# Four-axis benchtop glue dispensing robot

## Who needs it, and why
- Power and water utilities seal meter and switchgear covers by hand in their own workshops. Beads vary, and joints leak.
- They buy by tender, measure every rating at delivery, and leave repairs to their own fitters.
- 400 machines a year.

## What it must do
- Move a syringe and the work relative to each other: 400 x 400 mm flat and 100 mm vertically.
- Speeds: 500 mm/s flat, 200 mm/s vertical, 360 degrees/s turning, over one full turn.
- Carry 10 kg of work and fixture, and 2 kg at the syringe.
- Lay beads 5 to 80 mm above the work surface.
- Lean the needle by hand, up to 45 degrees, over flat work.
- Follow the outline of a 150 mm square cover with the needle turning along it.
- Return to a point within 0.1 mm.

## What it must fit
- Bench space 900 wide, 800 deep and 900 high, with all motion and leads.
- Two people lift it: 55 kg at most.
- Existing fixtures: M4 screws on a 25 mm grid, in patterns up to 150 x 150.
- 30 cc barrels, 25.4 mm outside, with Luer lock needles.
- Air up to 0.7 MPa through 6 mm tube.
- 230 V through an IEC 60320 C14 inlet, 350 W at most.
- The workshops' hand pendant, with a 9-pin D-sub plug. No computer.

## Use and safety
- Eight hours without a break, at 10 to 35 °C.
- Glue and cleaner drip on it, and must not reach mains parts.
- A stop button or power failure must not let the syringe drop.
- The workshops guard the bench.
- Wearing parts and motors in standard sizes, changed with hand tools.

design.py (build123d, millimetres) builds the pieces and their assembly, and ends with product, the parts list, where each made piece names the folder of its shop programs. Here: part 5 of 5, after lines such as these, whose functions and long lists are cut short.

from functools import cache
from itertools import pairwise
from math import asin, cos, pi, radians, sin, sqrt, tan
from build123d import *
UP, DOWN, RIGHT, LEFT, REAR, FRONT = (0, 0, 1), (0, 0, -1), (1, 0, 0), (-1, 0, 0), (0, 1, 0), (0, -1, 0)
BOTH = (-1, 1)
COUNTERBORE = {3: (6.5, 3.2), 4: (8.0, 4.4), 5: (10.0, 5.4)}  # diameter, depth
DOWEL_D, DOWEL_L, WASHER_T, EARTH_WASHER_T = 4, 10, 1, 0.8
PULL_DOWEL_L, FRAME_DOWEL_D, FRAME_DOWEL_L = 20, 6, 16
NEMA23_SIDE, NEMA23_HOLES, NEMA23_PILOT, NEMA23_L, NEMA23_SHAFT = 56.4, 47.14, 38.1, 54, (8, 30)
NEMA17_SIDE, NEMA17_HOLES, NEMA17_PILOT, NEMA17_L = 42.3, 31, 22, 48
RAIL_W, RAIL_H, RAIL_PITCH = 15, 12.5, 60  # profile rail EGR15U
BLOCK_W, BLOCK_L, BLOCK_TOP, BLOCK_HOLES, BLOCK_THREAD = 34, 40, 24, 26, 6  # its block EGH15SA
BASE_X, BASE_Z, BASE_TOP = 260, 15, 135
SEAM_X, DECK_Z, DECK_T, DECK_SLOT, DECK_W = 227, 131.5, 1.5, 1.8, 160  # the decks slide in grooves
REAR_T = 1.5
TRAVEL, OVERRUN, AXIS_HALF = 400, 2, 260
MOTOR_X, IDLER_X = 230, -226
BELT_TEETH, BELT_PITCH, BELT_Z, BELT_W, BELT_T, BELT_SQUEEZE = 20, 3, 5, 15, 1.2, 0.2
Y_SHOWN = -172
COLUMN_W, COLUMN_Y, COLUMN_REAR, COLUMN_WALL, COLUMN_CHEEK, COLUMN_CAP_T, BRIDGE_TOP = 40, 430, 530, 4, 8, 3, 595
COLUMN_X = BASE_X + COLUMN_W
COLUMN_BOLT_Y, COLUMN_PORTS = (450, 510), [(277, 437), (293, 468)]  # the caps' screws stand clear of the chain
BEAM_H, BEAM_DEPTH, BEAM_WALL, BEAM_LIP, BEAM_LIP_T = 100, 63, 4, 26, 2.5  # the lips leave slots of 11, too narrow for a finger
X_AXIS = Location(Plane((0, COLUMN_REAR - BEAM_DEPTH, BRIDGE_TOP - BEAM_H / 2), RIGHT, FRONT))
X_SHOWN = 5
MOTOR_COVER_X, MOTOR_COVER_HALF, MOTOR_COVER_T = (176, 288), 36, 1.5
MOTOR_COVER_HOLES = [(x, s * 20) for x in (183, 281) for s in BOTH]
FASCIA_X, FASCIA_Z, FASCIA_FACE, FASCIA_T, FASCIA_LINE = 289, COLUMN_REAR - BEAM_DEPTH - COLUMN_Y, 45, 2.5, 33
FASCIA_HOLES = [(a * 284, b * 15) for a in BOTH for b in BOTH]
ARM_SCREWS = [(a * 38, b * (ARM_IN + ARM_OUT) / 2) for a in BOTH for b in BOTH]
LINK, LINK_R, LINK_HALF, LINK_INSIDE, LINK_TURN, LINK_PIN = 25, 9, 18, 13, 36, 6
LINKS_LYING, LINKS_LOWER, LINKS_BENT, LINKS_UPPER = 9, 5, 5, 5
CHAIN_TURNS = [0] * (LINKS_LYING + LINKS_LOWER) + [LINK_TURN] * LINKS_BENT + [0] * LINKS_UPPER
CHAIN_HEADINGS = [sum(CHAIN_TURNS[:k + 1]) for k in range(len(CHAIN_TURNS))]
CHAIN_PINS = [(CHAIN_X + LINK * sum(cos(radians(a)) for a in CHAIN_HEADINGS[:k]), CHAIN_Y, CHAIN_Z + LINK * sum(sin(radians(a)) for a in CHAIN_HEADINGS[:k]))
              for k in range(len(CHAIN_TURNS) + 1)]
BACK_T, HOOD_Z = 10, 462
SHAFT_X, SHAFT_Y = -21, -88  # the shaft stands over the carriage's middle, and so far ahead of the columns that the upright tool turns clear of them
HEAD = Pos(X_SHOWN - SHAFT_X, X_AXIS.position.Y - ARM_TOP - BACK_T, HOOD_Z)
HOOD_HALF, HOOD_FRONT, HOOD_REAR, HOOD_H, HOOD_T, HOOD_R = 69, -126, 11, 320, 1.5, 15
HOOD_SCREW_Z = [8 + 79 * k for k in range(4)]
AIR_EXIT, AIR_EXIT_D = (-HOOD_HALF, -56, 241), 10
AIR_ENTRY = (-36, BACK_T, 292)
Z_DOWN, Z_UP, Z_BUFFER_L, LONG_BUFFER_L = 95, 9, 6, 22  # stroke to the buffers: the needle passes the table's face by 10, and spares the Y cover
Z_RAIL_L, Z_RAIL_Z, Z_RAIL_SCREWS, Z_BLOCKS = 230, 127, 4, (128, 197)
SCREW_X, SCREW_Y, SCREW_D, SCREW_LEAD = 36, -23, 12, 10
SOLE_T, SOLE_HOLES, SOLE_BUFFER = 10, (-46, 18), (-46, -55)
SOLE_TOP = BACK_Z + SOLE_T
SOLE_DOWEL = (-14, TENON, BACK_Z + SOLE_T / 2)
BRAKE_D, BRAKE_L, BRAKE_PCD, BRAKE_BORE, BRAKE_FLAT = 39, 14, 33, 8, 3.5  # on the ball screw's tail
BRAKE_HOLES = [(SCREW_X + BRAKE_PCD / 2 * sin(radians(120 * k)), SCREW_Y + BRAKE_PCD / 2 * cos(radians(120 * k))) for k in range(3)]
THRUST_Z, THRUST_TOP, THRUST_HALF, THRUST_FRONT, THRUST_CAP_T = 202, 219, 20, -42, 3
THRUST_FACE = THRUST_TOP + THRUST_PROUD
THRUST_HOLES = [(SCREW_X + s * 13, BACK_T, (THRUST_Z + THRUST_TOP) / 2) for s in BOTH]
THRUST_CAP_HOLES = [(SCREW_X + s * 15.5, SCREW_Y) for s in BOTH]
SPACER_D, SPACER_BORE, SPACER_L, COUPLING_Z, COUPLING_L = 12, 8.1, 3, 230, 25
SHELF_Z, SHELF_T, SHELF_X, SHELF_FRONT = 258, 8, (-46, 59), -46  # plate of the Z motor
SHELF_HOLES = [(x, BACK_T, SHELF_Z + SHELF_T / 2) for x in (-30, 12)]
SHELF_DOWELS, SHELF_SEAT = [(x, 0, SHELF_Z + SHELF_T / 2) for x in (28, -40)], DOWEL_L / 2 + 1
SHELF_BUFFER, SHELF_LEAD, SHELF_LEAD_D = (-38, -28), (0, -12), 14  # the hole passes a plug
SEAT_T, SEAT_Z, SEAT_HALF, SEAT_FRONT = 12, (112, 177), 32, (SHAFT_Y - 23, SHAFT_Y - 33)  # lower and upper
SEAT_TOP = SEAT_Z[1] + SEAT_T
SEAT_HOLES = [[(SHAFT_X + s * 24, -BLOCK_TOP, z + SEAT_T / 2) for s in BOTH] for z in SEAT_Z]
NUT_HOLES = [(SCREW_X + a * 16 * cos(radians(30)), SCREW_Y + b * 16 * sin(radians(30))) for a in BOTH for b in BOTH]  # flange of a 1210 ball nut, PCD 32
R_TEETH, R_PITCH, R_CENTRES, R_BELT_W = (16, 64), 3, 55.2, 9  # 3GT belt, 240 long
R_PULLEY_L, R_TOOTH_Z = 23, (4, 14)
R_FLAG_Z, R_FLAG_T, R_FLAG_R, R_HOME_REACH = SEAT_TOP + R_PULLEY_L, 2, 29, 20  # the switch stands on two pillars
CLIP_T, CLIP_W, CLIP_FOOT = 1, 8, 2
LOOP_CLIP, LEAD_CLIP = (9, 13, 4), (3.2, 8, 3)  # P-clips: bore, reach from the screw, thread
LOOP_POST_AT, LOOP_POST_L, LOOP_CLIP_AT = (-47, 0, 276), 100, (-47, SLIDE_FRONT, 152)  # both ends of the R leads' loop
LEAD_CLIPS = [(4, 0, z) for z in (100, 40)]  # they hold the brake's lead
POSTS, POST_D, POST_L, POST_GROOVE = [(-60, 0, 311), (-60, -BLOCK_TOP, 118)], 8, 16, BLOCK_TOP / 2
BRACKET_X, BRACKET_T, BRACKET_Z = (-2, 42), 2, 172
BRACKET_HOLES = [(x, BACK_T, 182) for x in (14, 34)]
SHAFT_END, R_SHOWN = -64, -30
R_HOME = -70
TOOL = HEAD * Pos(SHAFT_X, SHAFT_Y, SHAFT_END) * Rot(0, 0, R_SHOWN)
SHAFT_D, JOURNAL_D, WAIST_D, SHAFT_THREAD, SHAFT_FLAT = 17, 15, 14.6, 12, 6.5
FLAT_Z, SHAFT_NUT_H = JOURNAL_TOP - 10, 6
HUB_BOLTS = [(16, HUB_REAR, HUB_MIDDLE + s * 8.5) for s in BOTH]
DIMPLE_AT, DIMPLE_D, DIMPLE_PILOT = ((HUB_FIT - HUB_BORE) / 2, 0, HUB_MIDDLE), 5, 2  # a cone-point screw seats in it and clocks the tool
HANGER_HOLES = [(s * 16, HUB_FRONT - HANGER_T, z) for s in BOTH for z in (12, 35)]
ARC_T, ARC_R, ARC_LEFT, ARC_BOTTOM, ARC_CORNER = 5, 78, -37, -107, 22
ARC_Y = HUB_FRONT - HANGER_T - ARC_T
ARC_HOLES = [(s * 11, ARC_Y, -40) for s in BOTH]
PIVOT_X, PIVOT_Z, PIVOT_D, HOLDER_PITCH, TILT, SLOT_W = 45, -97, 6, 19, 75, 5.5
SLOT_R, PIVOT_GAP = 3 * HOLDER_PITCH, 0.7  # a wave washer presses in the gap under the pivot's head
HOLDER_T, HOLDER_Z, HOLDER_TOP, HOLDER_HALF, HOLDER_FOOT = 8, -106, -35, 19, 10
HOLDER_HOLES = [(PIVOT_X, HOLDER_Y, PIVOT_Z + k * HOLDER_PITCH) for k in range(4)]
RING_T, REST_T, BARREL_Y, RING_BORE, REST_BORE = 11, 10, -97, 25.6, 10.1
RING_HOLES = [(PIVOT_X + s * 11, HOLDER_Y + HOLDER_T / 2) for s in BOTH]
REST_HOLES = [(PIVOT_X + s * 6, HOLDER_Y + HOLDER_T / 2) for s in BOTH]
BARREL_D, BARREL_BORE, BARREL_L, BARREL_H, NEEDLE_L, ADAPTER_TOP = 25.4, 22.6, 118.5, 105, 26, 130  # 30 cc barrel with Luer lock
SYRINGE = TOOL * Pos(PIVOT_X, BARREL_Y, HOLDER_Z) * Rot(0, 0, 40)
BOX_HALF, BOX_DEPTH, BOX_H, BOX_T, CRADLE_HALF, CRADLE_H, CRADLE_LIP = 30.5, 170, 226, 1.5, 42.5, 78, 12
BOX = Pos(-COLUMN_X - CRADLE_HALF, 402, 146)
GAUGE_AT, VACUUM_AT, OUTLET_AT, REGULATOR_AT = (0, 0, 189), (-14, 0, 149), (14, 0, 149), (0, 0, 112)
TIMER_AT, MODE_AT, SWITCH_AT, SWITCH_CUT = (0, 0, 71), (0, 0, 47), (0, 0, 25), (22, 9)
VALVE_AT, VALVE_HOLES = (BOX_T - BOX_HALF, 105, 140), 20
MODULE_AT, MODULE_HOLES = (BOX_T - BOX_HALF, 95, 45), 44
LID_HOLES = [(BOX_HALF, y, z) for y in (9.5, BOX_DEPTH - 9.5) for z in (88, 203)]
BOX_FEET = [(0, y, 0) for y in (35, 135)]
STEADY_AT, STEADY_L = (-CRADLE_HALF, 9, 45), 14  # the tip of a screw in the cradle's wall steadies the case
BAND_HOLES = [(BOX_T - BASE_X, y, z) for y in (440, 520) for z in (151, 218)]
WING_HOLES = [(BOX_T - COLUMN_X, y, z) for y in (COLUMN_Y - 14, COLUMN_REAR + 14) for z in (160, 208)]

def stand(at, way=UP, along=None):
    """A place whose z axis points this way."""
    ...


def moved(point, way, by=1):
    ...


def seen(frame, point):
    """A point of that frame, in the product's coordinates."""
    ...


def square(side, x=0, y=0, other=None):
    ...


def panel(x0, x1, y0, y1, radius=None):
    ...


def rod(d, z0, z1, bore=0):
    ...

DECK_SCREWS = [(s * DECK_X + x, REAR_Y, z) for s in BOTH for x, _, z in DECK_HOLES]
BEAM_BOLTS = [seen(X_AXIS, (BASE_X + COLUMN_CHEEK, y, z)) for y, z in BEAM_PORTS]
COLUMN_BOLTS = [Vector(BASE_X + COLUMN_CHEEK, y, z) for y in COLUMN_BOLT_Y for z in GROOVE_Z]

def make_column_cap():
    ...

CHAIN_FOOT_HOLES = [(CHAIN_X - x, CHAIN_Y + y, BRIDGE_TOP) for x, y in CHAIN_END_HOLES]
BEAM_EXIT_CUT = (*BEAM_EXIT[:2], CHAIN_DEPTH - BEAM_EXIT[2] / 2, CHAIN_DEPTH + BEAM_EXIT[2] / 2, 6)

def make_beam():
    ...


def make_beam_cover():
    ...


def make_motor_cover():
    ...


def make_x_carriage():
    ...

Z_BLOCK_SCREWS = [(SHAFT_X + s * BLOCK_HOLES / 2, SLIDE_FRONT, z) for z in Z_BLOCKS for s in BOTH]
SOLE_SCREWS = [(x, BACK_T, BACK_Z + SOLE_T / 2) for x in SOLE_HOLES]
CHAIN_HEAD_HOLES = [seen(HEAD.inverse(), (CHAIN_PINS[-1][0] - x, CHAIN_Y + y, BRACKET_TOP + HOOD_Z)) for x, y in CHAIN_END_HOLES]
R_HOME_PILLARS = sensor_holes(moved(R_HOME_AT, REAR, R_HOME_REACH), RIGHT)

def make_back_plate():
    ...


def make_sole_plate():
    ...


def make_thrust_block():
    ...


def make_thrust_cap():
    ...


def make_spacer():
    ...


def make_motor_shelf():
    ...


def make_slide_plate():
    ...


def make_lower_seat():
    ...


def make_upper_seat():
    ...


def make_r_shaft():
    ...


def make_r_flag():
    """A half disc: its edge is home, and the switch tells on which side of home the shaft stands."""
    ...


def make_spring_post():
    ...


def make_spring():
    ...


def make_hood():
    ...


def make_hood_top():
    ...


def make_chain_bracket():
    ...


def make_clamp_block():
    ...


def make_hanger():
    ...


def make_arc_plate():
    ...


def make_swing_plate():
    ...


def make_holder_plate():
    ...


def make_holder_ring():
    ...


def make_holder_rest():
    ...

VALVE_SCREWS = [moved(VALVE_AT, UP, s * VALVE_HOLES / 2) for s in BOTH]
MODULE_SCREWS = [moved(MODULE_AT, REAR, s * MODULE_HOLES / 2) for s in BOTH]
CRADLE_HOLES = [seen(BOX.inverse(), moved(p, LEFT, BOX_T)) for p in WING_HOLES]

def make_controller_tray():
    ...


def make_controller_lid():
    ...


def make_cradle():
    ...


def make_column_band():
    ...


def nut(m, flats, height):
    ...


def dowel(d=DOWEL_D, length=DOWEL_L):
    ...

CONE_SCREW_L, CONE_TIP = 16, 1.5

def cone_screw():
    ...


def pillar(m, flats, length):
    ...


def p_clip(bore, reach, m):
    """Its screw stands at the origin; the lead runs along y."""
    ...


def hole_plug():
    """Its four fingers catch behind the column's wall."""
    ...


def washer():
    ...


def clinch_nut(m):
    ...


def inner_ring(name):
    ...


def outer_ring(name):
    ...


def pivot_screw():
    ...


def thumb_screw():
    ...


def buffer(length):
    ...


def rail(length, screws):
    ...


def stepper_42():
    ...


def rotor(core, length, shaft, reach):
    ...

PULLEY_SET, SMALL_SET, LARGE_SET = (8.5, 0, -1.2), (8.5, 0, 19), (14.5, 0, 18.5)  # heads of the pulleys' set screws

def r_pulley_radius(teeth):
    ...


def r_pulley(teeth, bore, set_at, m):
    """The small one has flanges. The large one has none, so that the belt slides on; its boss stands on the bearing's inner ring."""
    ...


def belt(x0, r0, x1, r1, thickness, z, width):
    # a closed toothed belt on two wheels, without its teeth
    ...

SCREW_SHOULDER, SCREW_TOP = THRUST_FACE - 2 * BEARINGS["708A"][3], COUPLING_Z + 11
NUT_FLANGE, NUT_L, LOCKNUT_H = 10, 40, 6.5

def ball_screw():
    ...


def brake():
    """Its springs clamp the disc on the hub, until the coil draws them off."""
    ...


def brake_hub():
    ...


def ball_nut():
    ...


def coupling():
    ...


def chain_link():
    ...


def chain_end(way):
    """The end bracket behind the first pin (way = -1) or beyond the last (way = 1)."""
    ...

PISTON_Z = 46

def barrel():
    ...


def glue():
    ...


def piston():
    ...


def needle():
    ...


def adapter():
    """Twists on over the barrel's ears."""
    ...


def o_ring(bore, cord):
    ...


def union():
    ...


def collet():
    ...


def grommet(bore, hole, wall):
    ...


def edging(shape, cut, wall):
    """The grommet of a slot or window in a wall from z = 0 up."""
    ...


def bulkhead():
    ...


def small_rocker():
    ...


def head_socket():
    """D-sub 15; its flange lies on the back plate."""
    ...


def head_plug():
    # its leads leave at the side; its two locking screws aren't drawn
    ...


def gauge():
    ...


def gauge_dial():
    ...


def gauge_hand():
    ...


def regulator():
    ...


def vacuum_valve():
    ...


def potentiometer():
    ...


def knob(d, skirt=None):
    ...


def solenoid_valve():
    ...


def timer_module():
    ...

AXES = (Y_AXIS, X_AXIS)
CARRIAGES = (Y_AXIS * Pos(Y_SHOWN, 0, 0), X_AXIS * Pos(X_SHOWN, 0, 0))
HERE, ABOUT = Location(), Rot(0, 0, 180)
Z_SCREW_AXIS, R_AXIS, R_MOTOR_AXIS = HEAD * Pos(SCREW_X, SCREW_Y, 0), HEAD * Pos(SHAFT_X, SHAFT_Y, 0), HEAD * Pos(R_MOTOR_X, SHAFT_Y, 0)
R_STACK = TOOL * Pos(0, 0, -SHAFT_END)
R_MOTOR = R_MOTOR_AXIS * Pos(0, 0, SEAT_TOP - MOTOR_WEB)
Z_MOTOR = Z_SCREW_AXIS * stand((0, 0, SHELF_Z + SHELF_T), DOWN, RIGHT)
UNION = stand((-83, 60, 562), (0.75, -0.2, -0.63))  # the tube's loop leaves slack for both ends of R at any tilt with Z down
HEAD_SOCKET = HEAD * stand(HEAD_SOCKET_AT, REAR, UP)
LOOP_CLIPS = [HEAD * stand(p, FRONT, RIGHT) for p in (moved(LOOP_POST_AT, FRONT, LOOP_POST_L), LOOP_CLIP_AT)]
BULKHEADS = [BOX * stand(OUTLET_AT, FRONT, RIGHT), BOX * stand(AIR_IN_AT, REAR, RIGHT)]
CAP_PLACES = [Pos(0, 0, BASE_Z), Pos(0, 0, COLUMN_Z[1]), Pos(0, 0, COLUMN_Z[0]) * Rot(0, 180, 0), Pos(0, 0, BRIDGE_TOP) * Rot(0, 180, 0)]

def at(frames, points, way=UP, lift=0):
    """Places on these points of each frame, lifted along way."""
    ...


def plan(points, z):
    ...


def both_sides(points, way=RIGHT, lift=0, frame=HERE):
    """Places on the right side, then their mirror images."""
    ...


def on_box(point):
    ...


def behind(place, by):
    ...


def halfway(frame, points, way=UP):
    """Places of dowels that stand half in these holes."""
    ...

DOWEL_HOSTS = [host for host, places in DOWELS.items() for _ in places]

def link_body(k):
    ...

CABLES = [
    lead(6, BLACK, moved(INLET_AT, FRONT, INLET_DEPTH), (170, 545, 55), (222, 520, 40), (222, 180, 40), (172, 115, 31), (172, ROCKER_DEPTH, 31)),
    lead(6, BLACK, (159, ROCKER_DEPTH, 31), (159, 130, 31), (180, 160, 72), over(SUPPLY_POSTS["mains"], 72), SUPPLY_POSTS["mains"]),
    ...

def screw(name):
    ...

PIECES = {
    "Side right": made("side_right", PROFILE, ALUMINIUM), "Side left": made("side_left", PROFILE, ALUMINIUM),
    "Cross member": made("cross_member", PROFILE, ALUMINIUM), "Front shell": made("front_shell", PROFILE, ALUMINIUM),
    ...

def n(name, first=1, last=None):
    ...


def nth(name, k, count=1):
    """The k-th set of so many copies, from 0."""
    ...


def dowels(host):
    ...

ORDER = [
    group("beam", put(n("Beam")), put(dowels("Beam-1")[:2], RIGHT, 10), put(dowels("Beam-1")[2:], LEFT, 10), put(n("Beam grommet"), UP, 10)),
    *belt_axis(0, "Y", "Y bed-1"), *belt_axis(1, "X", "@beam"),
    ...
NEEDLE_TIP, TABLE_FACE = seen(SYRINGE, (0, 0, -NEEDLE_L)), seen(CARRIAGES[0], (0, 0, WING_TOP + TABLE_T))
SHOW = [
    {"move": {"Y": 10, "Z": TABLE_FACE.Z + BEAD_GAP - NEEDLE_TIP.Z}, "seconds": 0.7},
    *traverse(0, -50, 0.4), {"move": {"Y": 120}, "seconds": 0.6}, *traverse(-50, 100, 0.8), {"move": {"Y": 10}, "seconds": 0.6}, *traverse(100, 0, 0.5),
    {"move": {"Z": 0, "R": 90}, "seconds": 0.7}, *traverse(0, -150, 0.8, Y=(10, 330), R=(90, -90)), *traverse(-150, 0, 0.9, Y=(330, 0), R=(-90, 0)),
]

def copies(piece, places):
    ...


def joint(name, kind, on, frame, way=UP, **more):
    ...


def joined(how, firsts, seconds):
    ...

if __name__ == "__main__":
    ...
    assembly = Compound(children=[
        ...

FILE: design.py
        *copies(hole_plug(), both_sides([(COLUMN_X, p.Y, p.Z) for p in COLUMN_BOLTS])),  # Hole plug
        *copies(make_column_cap(), CAP_PLACES),  # Column cap
        *copies(screw("Column cap screw"), both_sides(plan(COLUMN_PORTS, BASE_Z), DOWN) + both_sides(plan(COLUMN_PORTS, BRIDGE_TOP), UP)),  # Column cap screw
        X_AXIS * make_beam(),  # Beam-1
        X_AXIS * Location(Plane.XZ.offset(-BEAM_H / 2)) * edging(panel, BEAM_EXIT_CUT, BEAM_WALL),  # Beam grommet-1
        *copies(screw("Beam bolt"), both_sides(BEAM_BOLTS)),  # Beam bolt
        X_AXIS * make_beam_cover(),  # Beam cover-1
        *copies(screw("Beam cover screw"), at(X_AXIS, plan(FASCIA_HOLES, FASCIA_FACE))),  # Beam cover screw
        X_AXIS * make_motor_cover(),  # Motor cover-1
        *copies(screw("Motor cover screw"), at(X_AXIS, plan(MOTOR_COVER_HOLES, -BEAM_DEPTH), DOWN, MOTOR_COVER_T)),  # Motor cover screw
        CARRIAGES[1] * make_x_carriage(),  # X carriage-1
        *copies(screw("Head bolt"), at(CARRIAGES[1], plan(ARM_SCREWS, BLOCK_TOP), DOWN)),  # Head bolt
        Pos(CHAIN_PINS[0]) * chain_end(-1),  # Chain foot-1
        *copies(chain_link(), [Pos(pin) * Rot(0, -heading, 0) for pin, heading in zip(CHAIN_PINS, CHAIN_HEADINGS)]),  # Chain link
        Pos(CHAIN_PINS[-1]) * Rot(0, 180, 0) * chain_end(1),  # Chain head-1
        *copies(screw("Chain screw"), at(HERE, CHAIN_FOOT_HOLES, UP, 3) + at(HEAD, CHAIN_HEAD_HOLES, UP, 3)),  # Chain screw
        # head
        HEAD * make_back_plate(),  # Back plate-1
        HEAD * stand(AIR_ENTRY, REAR) * grommet(6.2, AIR_EXIT_D, BACK_T),  # Window grommet-1
        HEAD_SOCKET * head_socket(),  # Head socket-1
        HEAD_SOCKET * head_plug(),  # Head plug-1
        *copies(dowel(length=PULL_DOWEL_L), halfway(HEAD, [SOLE_DOWEL, *SHELF_DOWELS], REAR)),  # Pull dowel
        HEAD * stand(LOOP_POST_AT, FRONT, RIGHT) * pillar(4, 7, LOOP_POST_L),  # Loop post-1
        *copies(p_clip(*LOOP_CLIP), LOOP_CLIPS),  # Loop clip
        *copies(screw("Loop clip screw"), at(LOOP_CLIPS, [(0, 0, CLIP_FOOT)])),  # Loop clip screw
        *copies(p_clip(*LEAD_CLIP), [HEAD * stand(p, FRONT, LEFT) for p in LEAD_CLIPS]),  # Lead clip
        *copies(screw("Lead clip screw"), at(HEAD, LEAD_CLIPS, FRONT, CLIP_FOOT)),  # Lead clip screw
        HEAD * stand((SHAFT_X, 0, Z_RAIL_Z), FRONT, UP) * rail(Z_RAIL_L, Z_RAIL_SCREWS),  # Z rail-1
        HEAD * make_sole_plate(),  # Sole plate-1
        *copies(screw("Sole screw"), at(HEAD, SOLE_SCREWS, REAR)),  # Sole screw
        Z_SCREW_AXIS * Pos(0, 0, SOLE_TOP - 6) * inner_ring("626"),  # Tail bearing inner-1
        Z_SCREW_AXIS * Pos(0, 0, SOLE_TOP - 6) * outer_ring("626"),  # Tail bearing outer-1
        HEAD * Pos(*SOLE_BUFFER, SOLE_TOP) * buffer(Z_BUFFER_L),  # Z buffer-1
        Z_SCREW_AXIS * Pos(0, 0, SOLE_TOP) * brake(),  # Brake-1
        Z_SCREW_AXIS * Pos(0, 0, SOLE_TOP) * brake_hub(),  # Brake hub-1
        *copies(screw("Brake screw"), at(HEAD, plan(BRAKE_HOLES, SOLE_TOP), UP, BRAKE_L)),  # Brake screw
        HEAD * make_thrust_block(),  # Thrust block-1
        *copies(screw("Thrust screw"), at(HEAD, THRUST_HOLES, REAR, -COUNTERBORE[5][1])),  # Thrust screw
        *copies(inner_ring("708A"), [Z_SCREW_AXIS * Pos(0, 0, SCREW_SHOULDER + z) for z in (0, 7)]),  # Thrust bearing inner
        *copies(outer_ring("708A"), [Z_SCREW_AXIS * Pos(0, 0, SCREW_SHOULDER + z) for z in (0, 7)]),  # Thrust bearing outer
        HEAD * make_thrust_cap(),  # Thrust cap-1
        *copies(screw("Thrust cap screw"), at(HEAD, plan(THRUST_CAP_HOLES, THRUST_FACE), UP, THRUST_CAP_T)),  # Thrust cap screw
        Z_SCREW_AXIS * ball_screw(),  # Ball screw-1
        Z_SCREW_AXIS * Pos(0, 0, THRUST_FACE) * make_spacer(),  # Spacer-1
        Z_SCREW_AXIS * Pos(0, 0, THRUST_FACE + SPACER_L) * nut(8, 14, LOCKNUT_H),  # Screw locknut-1
        Z_SCREW_AXIS * Pos(0, 0, COUPLING_Z) * coupling(),  # Coupling-1
        HEAD * make_motor_shelf(),  # Motor shelf-1
        *copies(screw("Shelf screw"), at(HEAD, SHELF_HOLES, REAR)),  # Shelf screw
        HEAD * stand((*SHELF_BUFFER, SHELF_Z), DOWN) * buffer(LONG_BUFFER_L),  # Long buffer-1
        Z_MOTOR * stepper_42(),  # Motor 42-1
        Z_MOTOR * rotor(24, NEMA17_L, 5, 24),  # Rotor 42-1
        *copies(screw("Z motor screw"), at(Z_SCREW_AXIS, plan(square(NEMA17_HOLES), SHELF_Z), DOWN)),  # Z motor screw
        *copies(make_spring_post(), [HEAD * stand(post, way) for post, way in zip(POSTS, (FRONT, REAR))]),  # Spring post
        HEAD * Pos(POSTS[1][0], -POST_GROOVE, POSTS[1][2] + POST_D / 2) * make_spring(),  # Spring-1
        HEAD * make_chain_bracket(),  # Chain bracket-1
        *copies(screw("Bracket screw"), at(HEAD, BRACKET_HOLES, REAR, BRACKET_T)),  # Bracket screw
        HEAD * make_hood(),  # Hood-1
        HEAD * make_hood_top(),  # Hood top-1
        *copies(screw("Hood screw"), both_sides([(HOOD_HALF, BACK_T / 2, z) for z in HOOD_SCREW_Z], frame=HEAD)),  # Hood screw
        HEAD * stand(AIR_EXIT, LEFT) * grommet(6.2, AIR_EXIT_D, HOOD_T),  # Grommet-1
        HEAD * Pos(*SHELF_LEAD, SHELF_Z + SHELF_T) * grommet(SHELF_LEAD_D - 3, SHELF_LEAD_D, SHELF_T),  # Shelf grommet-1
        UNION * union(),  # Union-1
        *copies(collet(), [UNION * stand((0, 0, s * 17), (0, 0, s)) for s in BOTH]),  # Union collet
        # quill and R drive
        HEAD * make_slide_plate(),  # Slide plate-1
        *copies(screw("Z block screw"), at(HEAD, Z_BLOCK_SCREWS, FRONT)),  # Z block screw
        HEAD * make_lower_seat(),  # Lower seat-1
        HEAD * make_upper_seat(),  # Upper seat-1
        *copies(screw("Seat screw"), at(HEAD, SEAT_HOLES[0] + SEAT_HOLES[1], REAR)),  # Seat screw
        Z_SCREW_AXIS * Pos(0, 0, SEAT_Z[1]) * ball_nut(),  # Ball nut-1
        *copies(screw("Nut screw"), at(HEAD, plan(NUT_HOLES, SEAT_Z[1]), DOWN, NUT_FLANGE)),  # Nut screw
        *copies(screw("R motor screw"), at(R_MOTOR, plan(square(NEMA23_HOLES), -5), DOWN)),  # R motor screw
        *copies(nut(4, 7, 3.2), at(R_MOTOR_AXIS, plan(square(NEMA23_HOLES), SEAT_TOP))),  # R motor nut
        *copies(pillar(3, 5.5, R_HOME_REACH), at(HEAD, R_HOME_PILLARS, FRONT)),  # Sensor pillar
        R_MOTOR_AXIS * Pos(0, 0, SEAT_TOP) * r_pulley(R_TEETH[0], NEMA23_SHAFT[0], SMALL_SET, 4),  # Small pulley-1
        R_MOTOR_AXIS * stand(moved(SMALL_SET, UP, SEAT_TOP), RIGHT) * screw("Small set screw"),  # Small set screw-1
        R_AXIS * belt(0, r_pulley_radius(R_TEETH[1]), R_CENTRES, r_pulley_radius(R_TEETH[0]), BELT_T, SEAT_TOP + R_TOOTH_Z[0] + 0.5, R_BELT_W),  # R belt-1
        *copies(inner_ring("6002"), r_bearings := [R_AXIS * Pos(0, 0, z) for z in (SEAT_Z[0], SEAT_TOP - 9)]),  # R bearing inner
        *copies(outer_ring("6002"), r_bearings),  # R bearing outer
        TOOL * make_r_shaft(),  # R shaft-1
        R_STACK * Pos(0, 0, SEAT_TOP) * r_pulley(R_TEETH[1], JOURNAL_D, LARGE_SET, 5),  # Large pulley-1
        R_STACK * stand(moved(LARGE_SET, UP, SEAT_TOP), RIGHT) * screw("Large set screw"),  # Large set screw-1
        R_STACK * Pos(0, 0, R_FLAG_Z) * make_r_flag(),  # R flag-1
        *copies(nut(SHAFT_THREAD, 18, SHAFT_NUT_H), [R_STACK * Pos(0, 0, R_FLAG_Z + R_FLAG_T + z) for z in (0, SHAFT_NUT_H)]),  # Shaft locknut
        # tool
        TOOL * make_clamp_block(),  # Clamp block-1
        *copies(screw("Hub bolt"), at(TOOL, HUB_BOLTS, REAR, -COUNTERBORE[5][1])),  # Hub bolt
        TOOL * stand(moved(DIMPLE_AT, LEFT, CONE_SCREW_L - (DIMPLE_D - CONE_TIP) / 2), LEFT) * cone_screw(),  # Cone screw-1
        TOOL * make_hanger(),  # Hanger-1
        *copies(screw("Hanger screw"), at(TOOL, HANGER_HOLES, FRONT, -COUNTERBORE[3][1])),  # Hanger screw
        TOOL * make_arc_plate(),  # Arc plate-1
        *copies(screw("Arc screw"), at(TOOL, ARC_HOLES, FRONT)),  # Arc screw
        TOOL * make_swing_plate(),  # Swing plate-1
        TOOL * stand((PIVOT_X, ARC_Y + ARC_T, PIVOT_Z), REAR) * pivot_screw(),  # Pivot screw-1
        TOOL * stand((PIVOT_X, ARC_Y + ARC_T, PIVOT_Z), REAR) * rod(12, 0, 0.5, 6.4),  # Wave washer-1
        TOOL * stand((PIVOT_X, ARC_Y + ARC_T, PIVOT_Z + SLOT_R), REAR) * washer(),  # Lock washer-1
        TOOL * stand((PIVOT_X, ARC_Y + ARC_T + WASHER_T, PIVOT_Z + SLOT_R), REAR) * screw("Lock screw"),  # Lock screw-1
        TOOL * make_holder_plate(),  # Holder plate-1
        *copies(screw("Holder screw"), at(TOOL, HOLDER_HOLES[1:3], FRONT)),  # Holder screw
        TOOL * make_holder_ring(),  # Holder ring-1
        *copies(screw("Ring screw"), at(TOOL, plan(RING_HOLES, HOLDER_TOP + RING_T), UP, -COUNTERBORE[3][1])),  # Ring screw
        TOOL * make_holder_rest(),  # Holder rest-1
        *copies(screw("Rest screw"), at(TOOL, plan(REST_HOLES, HOLDER_Z - REST_T), DOWN, -COUNTERBORE[3][1])),  # Rest screw
        TOOL * stand((PIVOT_X - BARREL_D / 2 - 20, BARREL_Y, HOLDER_TOP + RING_T / 2), LEFT) * thumb_screw(),  # Thumb screw-1
        SYRINGE * barrel(),  # Barrel-1
        SYRINGE * glue(),  # Glue-1
        SYRINGE * piston(),  # Piston-1
        SYRINGE * needle(),  # Needle-1
        SYRINGE * adapter(),  # Adapter-1
        SYRINGE * Pos(0, 0, BARREL_H - 9.3) * o_ring(19, 2),  # Adapter seal-1
        SYRINGE * Pos(0, 0, HOLDER_TOP + RING_T - HOLDER_Z + 2) * o_ring(25, 4),  # Barrel ring-1
        # air controller
        HERE * make_column_band(),  # Column band-1
        *copies(screw("Band screw"), at(HERE, BAND_HOLES, RIGHT)),  # Band screw
        *copies(screw("Wing screw"), at(HERE, WING_HOLES, RIGHT)),  # Wing screw
        BOX * make_cradle(),  # Cradle-1
        BOX * stand(moved(STEADY_AT, LEFT, STEADY_L + BOX_HALF - CRADLE_HALF), LEFT) * screw("Steady screw"),  # Steady screw-1
        BOX * make_controller_tray(),  # Controller tray-1
        BOX * make_controller_lid(),  # Controller lid-1
        *copies(screw("Lid screw"), at(BOX, LID_HOLES, RIGHT) + at(BOX, BOX_FEET, DOWN, BOX_T)),  # Lid screw
        *copies(screw("Case screw"), at(BOX, VALVE_SCREWS + MODULE_SCREWS, LEFT, BOX_T)),  # Case screw
        *copies(clinch_nut(3), at(HERE, DECK_SCREWS, FRONT, REAR_T + DECK_T) + at(BOX, LID_HOLES, LEFT, 2 * BOX_T) + at(BOX, BOX_FEET, UP, BOX_T) + at(BOX, CRADLE_HOLES, LEFT, BOX_T) + at(BOX, [STEADY_AT], RIGHT, BOX_T)),  # Clinch nut M3
        on_box(GAUGE_AT) * gauge(),  # Gauge-1
        on_box(GAUGE_AT) * gauge_dial(),  # Gauge dial-1
        on_box(GAUGE_AT) * gauge_hand(),  # Gauge hand-1
        behind(on_box(GAUGE_AT), BOX_T) * Rot(0, 0, 30) * nut(40, 46, 4),  # Gauge nut-1
        on_box(REGULATOR_AT) * regulator(),  # Regulator-1
        on_box(REGULATOR_AT) * nut(28, 33, 5),  # Regulator nut-1
        on_box(VACUUM_AT) * vacuum_valve(),  # Vacuum valve-1
        on_box(VACUUM_AT) * nut(10, 13, 2.5),  # Vacuum nut-1
        on_box(VACUUM_AT) * knob(20),  # Vacuum knob-1
        on_box(TIMER_AT) * potentiometer(),  # Potentiometer-1
        on_box(TIMER_AT) * nut(7, 10, 2),  # Potentiometer nut-1
        on_box(TIMER_AT) * knob(19, 32),  # Timer knob-1
        on_box(MODE_AT) * small_rocker(),  # Mode switch-1
        on_box(SWITCH_AT) * small_rocker(),  # Controller switch-1
        *copies(bulkhead(), BULKHEADS),  # Bulkhead
        *copies(collet(), [place * Pos(0, 0, 8) for place in BULKHEADS]),  # Bulkhead collet
        *copies(nut(14, 17, 3), [behind(place, BOX_T) for place in BULKHEADS]),  # Bulkhead nut
        BOX * Pos(VALVE_AT) * solenoid_valve(),  # Solenoid valve-1
        BOX * Pos(MODULE_AT) * timer_module(),  # Timer module-1
    ])

    def every(*names):
        """All copies of these pieces."""
        placed = [copy for step in ORDER for inner in step.get("steps", [step]) for copy in inner["put"]]
        return [copy for copy in placed if copy.rpartition("-")[0] in names]

    def carried(k):
        """What rides on the carriage of a belt axis."""
        return [copy for name, count in (("Guide block", 4), ("Block screw", 8), ("Belt clamp", 1), ("Clamp plate", 1), ("Clamp screw", 2),
                                         ("Clamp top screw", 1), ("Home flag", 1),
                                         ("Flag screw", 2)) for copy in nth(name, k, count)]

    reach, moving_links = TRAVEL / 2 + OVERRUN, range(LINKS_LYING, len(CHAIN_TURNS))
    product = {
        "name": "Four-axis benchtop glue dispensing robot",
        "yearly": 400,
        "pieces": PIECES,
        "bodies": {
            "frame": [],
            "table": every("Saddle", "Table", "Table screw") + carried(0) + dowels("Saddle-1"),
            "head": every("X carriage", "Head bolt", "Back plate", "Z rail", "Sole plate", "Sole screw", "Tail bearing outer", "Thrust block",
                          "Thrust screw", "Thrust bearing outer", "Thrust cap",
                          "Thrust cap screw", "Motor shelf", "Shelf screw", "Long buffer", "Z motor screw", "Spring", "Chain bracket",
                          "Bracket screw", "Chain head", "Hood", "Hood top", "Hood screw",
                          "Grommet", "Shelf grommet", "Window grommet", "Union", "Union collet", "Motor 42", "Z buffer", "Brake", "Brake screw",
                          "Pull dowel", "Head socket", "Head plug", "Loop post", "Lead clip", "Lead clip screw") + carried(1) + n("Rail screw", 37, 40)
            + n("Spring post") + n("Home sensor", 3) + n("Sensor screw", 5, 6) + n("Chain screw", 3, 4) + n("Clinch nut M4", 17, 18) + n("Jack screw", 5, 6)
            + n("Loop clip") + n("Loop clip screw") + dowels("X carriage-1") + dowels("Back plate-1") + dowels("Thrust block-1"),
            "quill": every("Slide plate", "Z block screw", "Lower seat", "Upper seat", "Seat screw", "Ball nut", "Nut screw", "R motor screw", "R motor nut",
                           "R belt", "R bearing outer", "Sensor pillar") + n("Guide block", 9, 10) + dowels("Lower seat-1") + dowels("Upper seat-1")
            + n("Motor 57", 3) + n("Spring post", 2) + n("Home flag", 3) + n("Flag screw", 5, 6) + n("Home sensor", 4) + n("Sensor screw", 7, 8)
            + n("Loop clip", 2) + n("Loop clip screw", 2),
            "wrist": every("R shaft", "R bearing inner", "Large pulley", "Large set screw", "R flag", "Shaft locknut", "Clamp block", "Hub bolt",
                           "Cone screw", "Hanger", "Hanger screw", "Arc plate", "Arc screw") + dowels("Arc plate-1"),
            "holder": every("Swing plate", "Pivot screw", "Wave washer", "Lock washer", "Lock screw", "Holder plate", "Holder screw", "Holder ring", "Ring screw",
                            "Holder rest", "Rest screw", "Thumb screw",
                            "Barrel", "Glue", "Piston", "Needle", "Adapter", "Adapter seal", "Barrel ring"),
            **{f"{name} rotor": nth("Rotor 57", k) + nth("Drive pulley", k) + nth("Pulley set screw", k) for k, name in enumerate("YX")},
            **{f"{name} idler": nth("Idler pulley", k) for k, name in enumerate("YX")},
            "Z rotor": every("Ball screw", "Tail bearing inner", "Thrust bearing inner", "Spacer", "Screw locknut", "Coupling", "Brake hub", "Rotor 42"),
            "R rotor": every("Small pulley", "Small set screw") + n("Rotor 57", 3),
            **{link_body(k): nth("Chain link", k) for k in moving_links},
        },
        "joins": [
            ["Hood-1", "Hood top-1", "weld"],  # TIG, dressed
            ["Clamp block-1", "R shaft-1", "clamp"], ["Coupling-1", "Ball screw-1", "clamp"], ["Coupling-1", "Rotor 42-1", "clamp"],
            *joined("press", n("Standoff", 1, 4) + n("Earth stud", 1, 5), n("Floor") * 5 + n("Rear panel") + n("Front shell") + n("Deck", 1, 2)),
            *joined("press", n("Clinch nut M4", 1, 18), n("Floor") * 16 + n("Chain bracket") * 2),
            *joined("press", n("Clinch nut M3", 1, 15),
                    n("Deck") * 2 + n("Deck", 2) * 2 + n("Controller tray") * 4 + n("Controller lid") * 2 + n("Cradle") * 5),
            *joined("press", n("Dowel", 1, len(DOWEL_HOSTS)) + n("Pull dowel", 1, 3), DOWEL_HOSTS + n("Back plate") * 3),
            *joined("press", n("Frame dowel", 1, 4), n("Side right") * 2 + n("Side left") * 2),
            *joined("snap", n("Hole plug", 1, 8), n("Column right") * 4 + n("Column left") * 4),
            *joined("press", n("Rocker boot") + n("Inlet boot"), n("Rocker frame") + n("Mains inlet")),  # stretched on
            *joined("press", n("R bearing outer", 1, 2) + n("Tail bearing outer"), n("Lower seat") + n("Upper seat") + n("Sole plate")),
            # push fits, which the locknuts and the screw's growth can still shift
            *joined("press", n("R bearing inner", 1, 2) + n("Tail bearing inner"), n("R shaft") * 2 + n("Ball screw")),
            *joined("press", n("Vacuum knob") + n("Timer knob"), n("Vacuum valve") + n("Potentiometer")),
            *joined("press", n("Gauge dial") + n("Gauge hand"), n("Gauge") + n("Gauge dial")),  # the hand sits on the gauge's own spindle
            ["Needle-1", "Barrel-1", "press"],  # on the Luer taper; its lock thread is left off
            ["Piston-1", "Barrel-1", "press"],
            ["Barrel ring-1", "Barrel-1", "press"], ["Adapter seal-1", "Barrel-1", "press"], ["Adapter seal-1", "Adapter-1", "press"],  # stretched or squeezed
            # the first links are hinged like the rest, but lie still on the beam over the whole travel
            *joined("linked", n("Chain foot") + n("Chain link", 1, LINKS_LYING - 1), n("Chain link", 1, LINKS_LYING)),
            *joined("snap", n("Rocker frame") + n("Mains inlet") + n("Mode switch") + n("Controller switch"),
                    n("Front shell") + n("Rear panel") + n("Controller tray") * 2),
        ],
        "joints": [
            joint("Y", "slide", "frame", CARRIAGES[0], RIGHT, moves="table", range=[-reach - Y_SHOWN, reach - Y_SHOWN]),
            joint("X", "slide", "frame", CARRIAGES[1], RIGHT, moves="head", range=[-reach - X_SHOWN, reach - X_SHOWN]),
            joint("Z", "slide", "head", HEAD * Pos(SHAFT_X, -RAIL_H, sum(Z_BLOCKS) / 2), moves="quill", range=[-Z_DOWN, Z_UP]),
            joint("R", "hinge", "quill", R_AXIS * Pos(0, 0, SEAT_Z[0]), moves="wrist", range=[R_HOME - R_SHOWN + 180 * s for s in BOTH]),
            joint("tilt", "hinge", "wrist", TOOL * Pos(PIVOT_X, ARC_Y, PIVOT_Z), REAR, moves="holder", range=[0, TILT],
                  holds_by=["Lock washer-1", "Arc plate-1"]),
            *[joint(f"{name} {wheel}", "hinge", "frame", axis * Pos(x, 0, BELT_Z)) for name, axis in zip("YX", AXES)
              for wheel, x in (("rotor", MOTOR_X), ("idler", IDLER_X))],
            joint("Z rotor", "hinge", "head", Z_SCREW_AXIS * Pos(0, 0, THRUST_TOP)), joint("R rotor", "hinge", "quill", R_MOTOR_AXIS * Pos(0, 0, SEAT_TOP)),
            *[joint(link_body(k), "hinge", link_body(k - 1), Pos(CHAIN_PINS[k]), FRONT, range=[-CHAIN_TURNS[k] - 2, LINK_TURN + 2 - CHAIN_TURNS[k]],
                    limp=True) for k in moving_links],
        ],
        "loops": [{"between": [link_body(moving_links[-1]), "head"], "at": CHAIN_PINS[-1], "axis": REAR}],
        "stops": [
            {"joint": "Y", "at": reach - Y_SHOWN, "between": ["Saddle-1", "Buffer-1"]},
            {"joint": "Y", "at": -reach - Y_SHOWN, "between": ["Saddle-1", "Buffer-2"]},
            {"joint": "X", "at": reach - X_SHOWN, "between": ["X carriage-1", "Buffer-3"]},
            {"joint": "X", "at": -reach - X_SHOWN, "between": ["X carriage-1", "Buffer-4"]},
            {"joint": "Z", "at": -Z_DOWN, "between": ["Lower seat-1", "Z buffer-1"]}, {"joint": "Z", "at": Z_UP, "between": ["Slide plate-1", "Long buffer-1"]},
            {"joint": "tilt", "at": 0, "between": ["Lock screw-1", "Arc plate-1"]}, {"joint": "tilt", "at": TILT, "between": ["Lock screw-1", "Arc plate-1"]},
        ],
        "couples": [
            *[{"follows": f"{name} rotor", "drive": name, "ratio": -360 / (BELT_TEETH * BELT_PITCH),
               "between": nth("Drive pulley", k) + nth("Belt clamp", k), "belt": f"Axis belt-{k + 1}"} for k, name in enumerate("YX")],
            *[{"follows": f"{name} idler", "drive": f"{name} rotor", "between": nth("Idler pulley", k) + nth("Drive pulley", k),
               "belt": f"Axis belt-{k + 1}"} for k, name in enumerate("YX")],
            {"follows": "Z rotor", "drive": "Z", "ratio": -360 / SCREW_LEAD, "between": ["Ball screw-1", "Ball nut-1"], "unit": True},
            {"follows": "R rotor", "drive": "R", "ratio": R_TEETH[1] / R_TEETH[0], "between": ["Small pulley-1", "Large pulley-1"], "belt": "R belt-1"},
        ],
        # peak: the motor's holding torque through the gearing; rated: what is left of it at top speed on 24 V.
        # X and Y: 0.62 Nm at 500 rpm on a radius of 9.55; with the payload, 3 m/s2 and friction take 50 N.
        # R: 0.85 Nm at 240 rpm, 4 to 1. With the payload at the needle, 20 rad/s2 take 0.6 Nm, and 3 m/s2 of X take 0.8 more: 46 N on a belt that bears 140.
        # Where X and Y hold the needle on a spot, R is slowed to 260 degrees a second.
        "drives": [
            {"joint": "Y", "by": ["Motor 57-1", "Rotor 57-1"], "rated": 65, "peak": 120, "speed": 500},
            {"joint": "X", "by": ["Motor 57-2", "Rotor 57-2"], "rated": 65, "peak": 120, "speed": 500},
            {"joint": "Z", "by": ["Motor 42-1", "Rotor 42-1"], "rated": 100, "peak": 280, "speed": 200, "brake": True},
            {"joint": "R", "by": ["Motor 57-3", "Rotor 57-3"], "rated": 3.2, "peak": 4.5, "speed": 360},
        ],
        "tools": [{"on": "Needle-1", "at": list(NEEDLE_TIP), "payload_kg": 2}, {"on": "Table-1", "at": list(TABLE_FACE), "payload_kg": 10}],
        "springs": [{"copy": "Spring-1", "from": ["head", list(seen(HEAD, (POSTS[0][0], -POST_GROOVE, POSTS[0][2] - POST_D / 2)))],
                     "to": ["quill", list(seen(HEAD, (POSTS[1][0], -POST_GROOVE, POSTS[1][2] + POST_D / 2)))]}],
        "carries": [{"on": ["Table-1"], "newtons": 100}],
        "cables": CABLES,
        "order": ORDER,
        "show": SHOW,
        "spec": {
            "grams": 46000,
            "volts": 230, "watts": 350,
            "flows": [{"of": of, "bar": 7, "in": list(seen(SYRINGE, (0, 0, start))), "out": list(seen(SYRINGE, (0, 0, end))), "bore": bore}
                      for of, start, end, bore in (("air", ADAPTER_TOP - 1, PISTON_Z + 5, 2), ("glue", 0, 1 - NEEDLE_L, 1))],
        },
    }
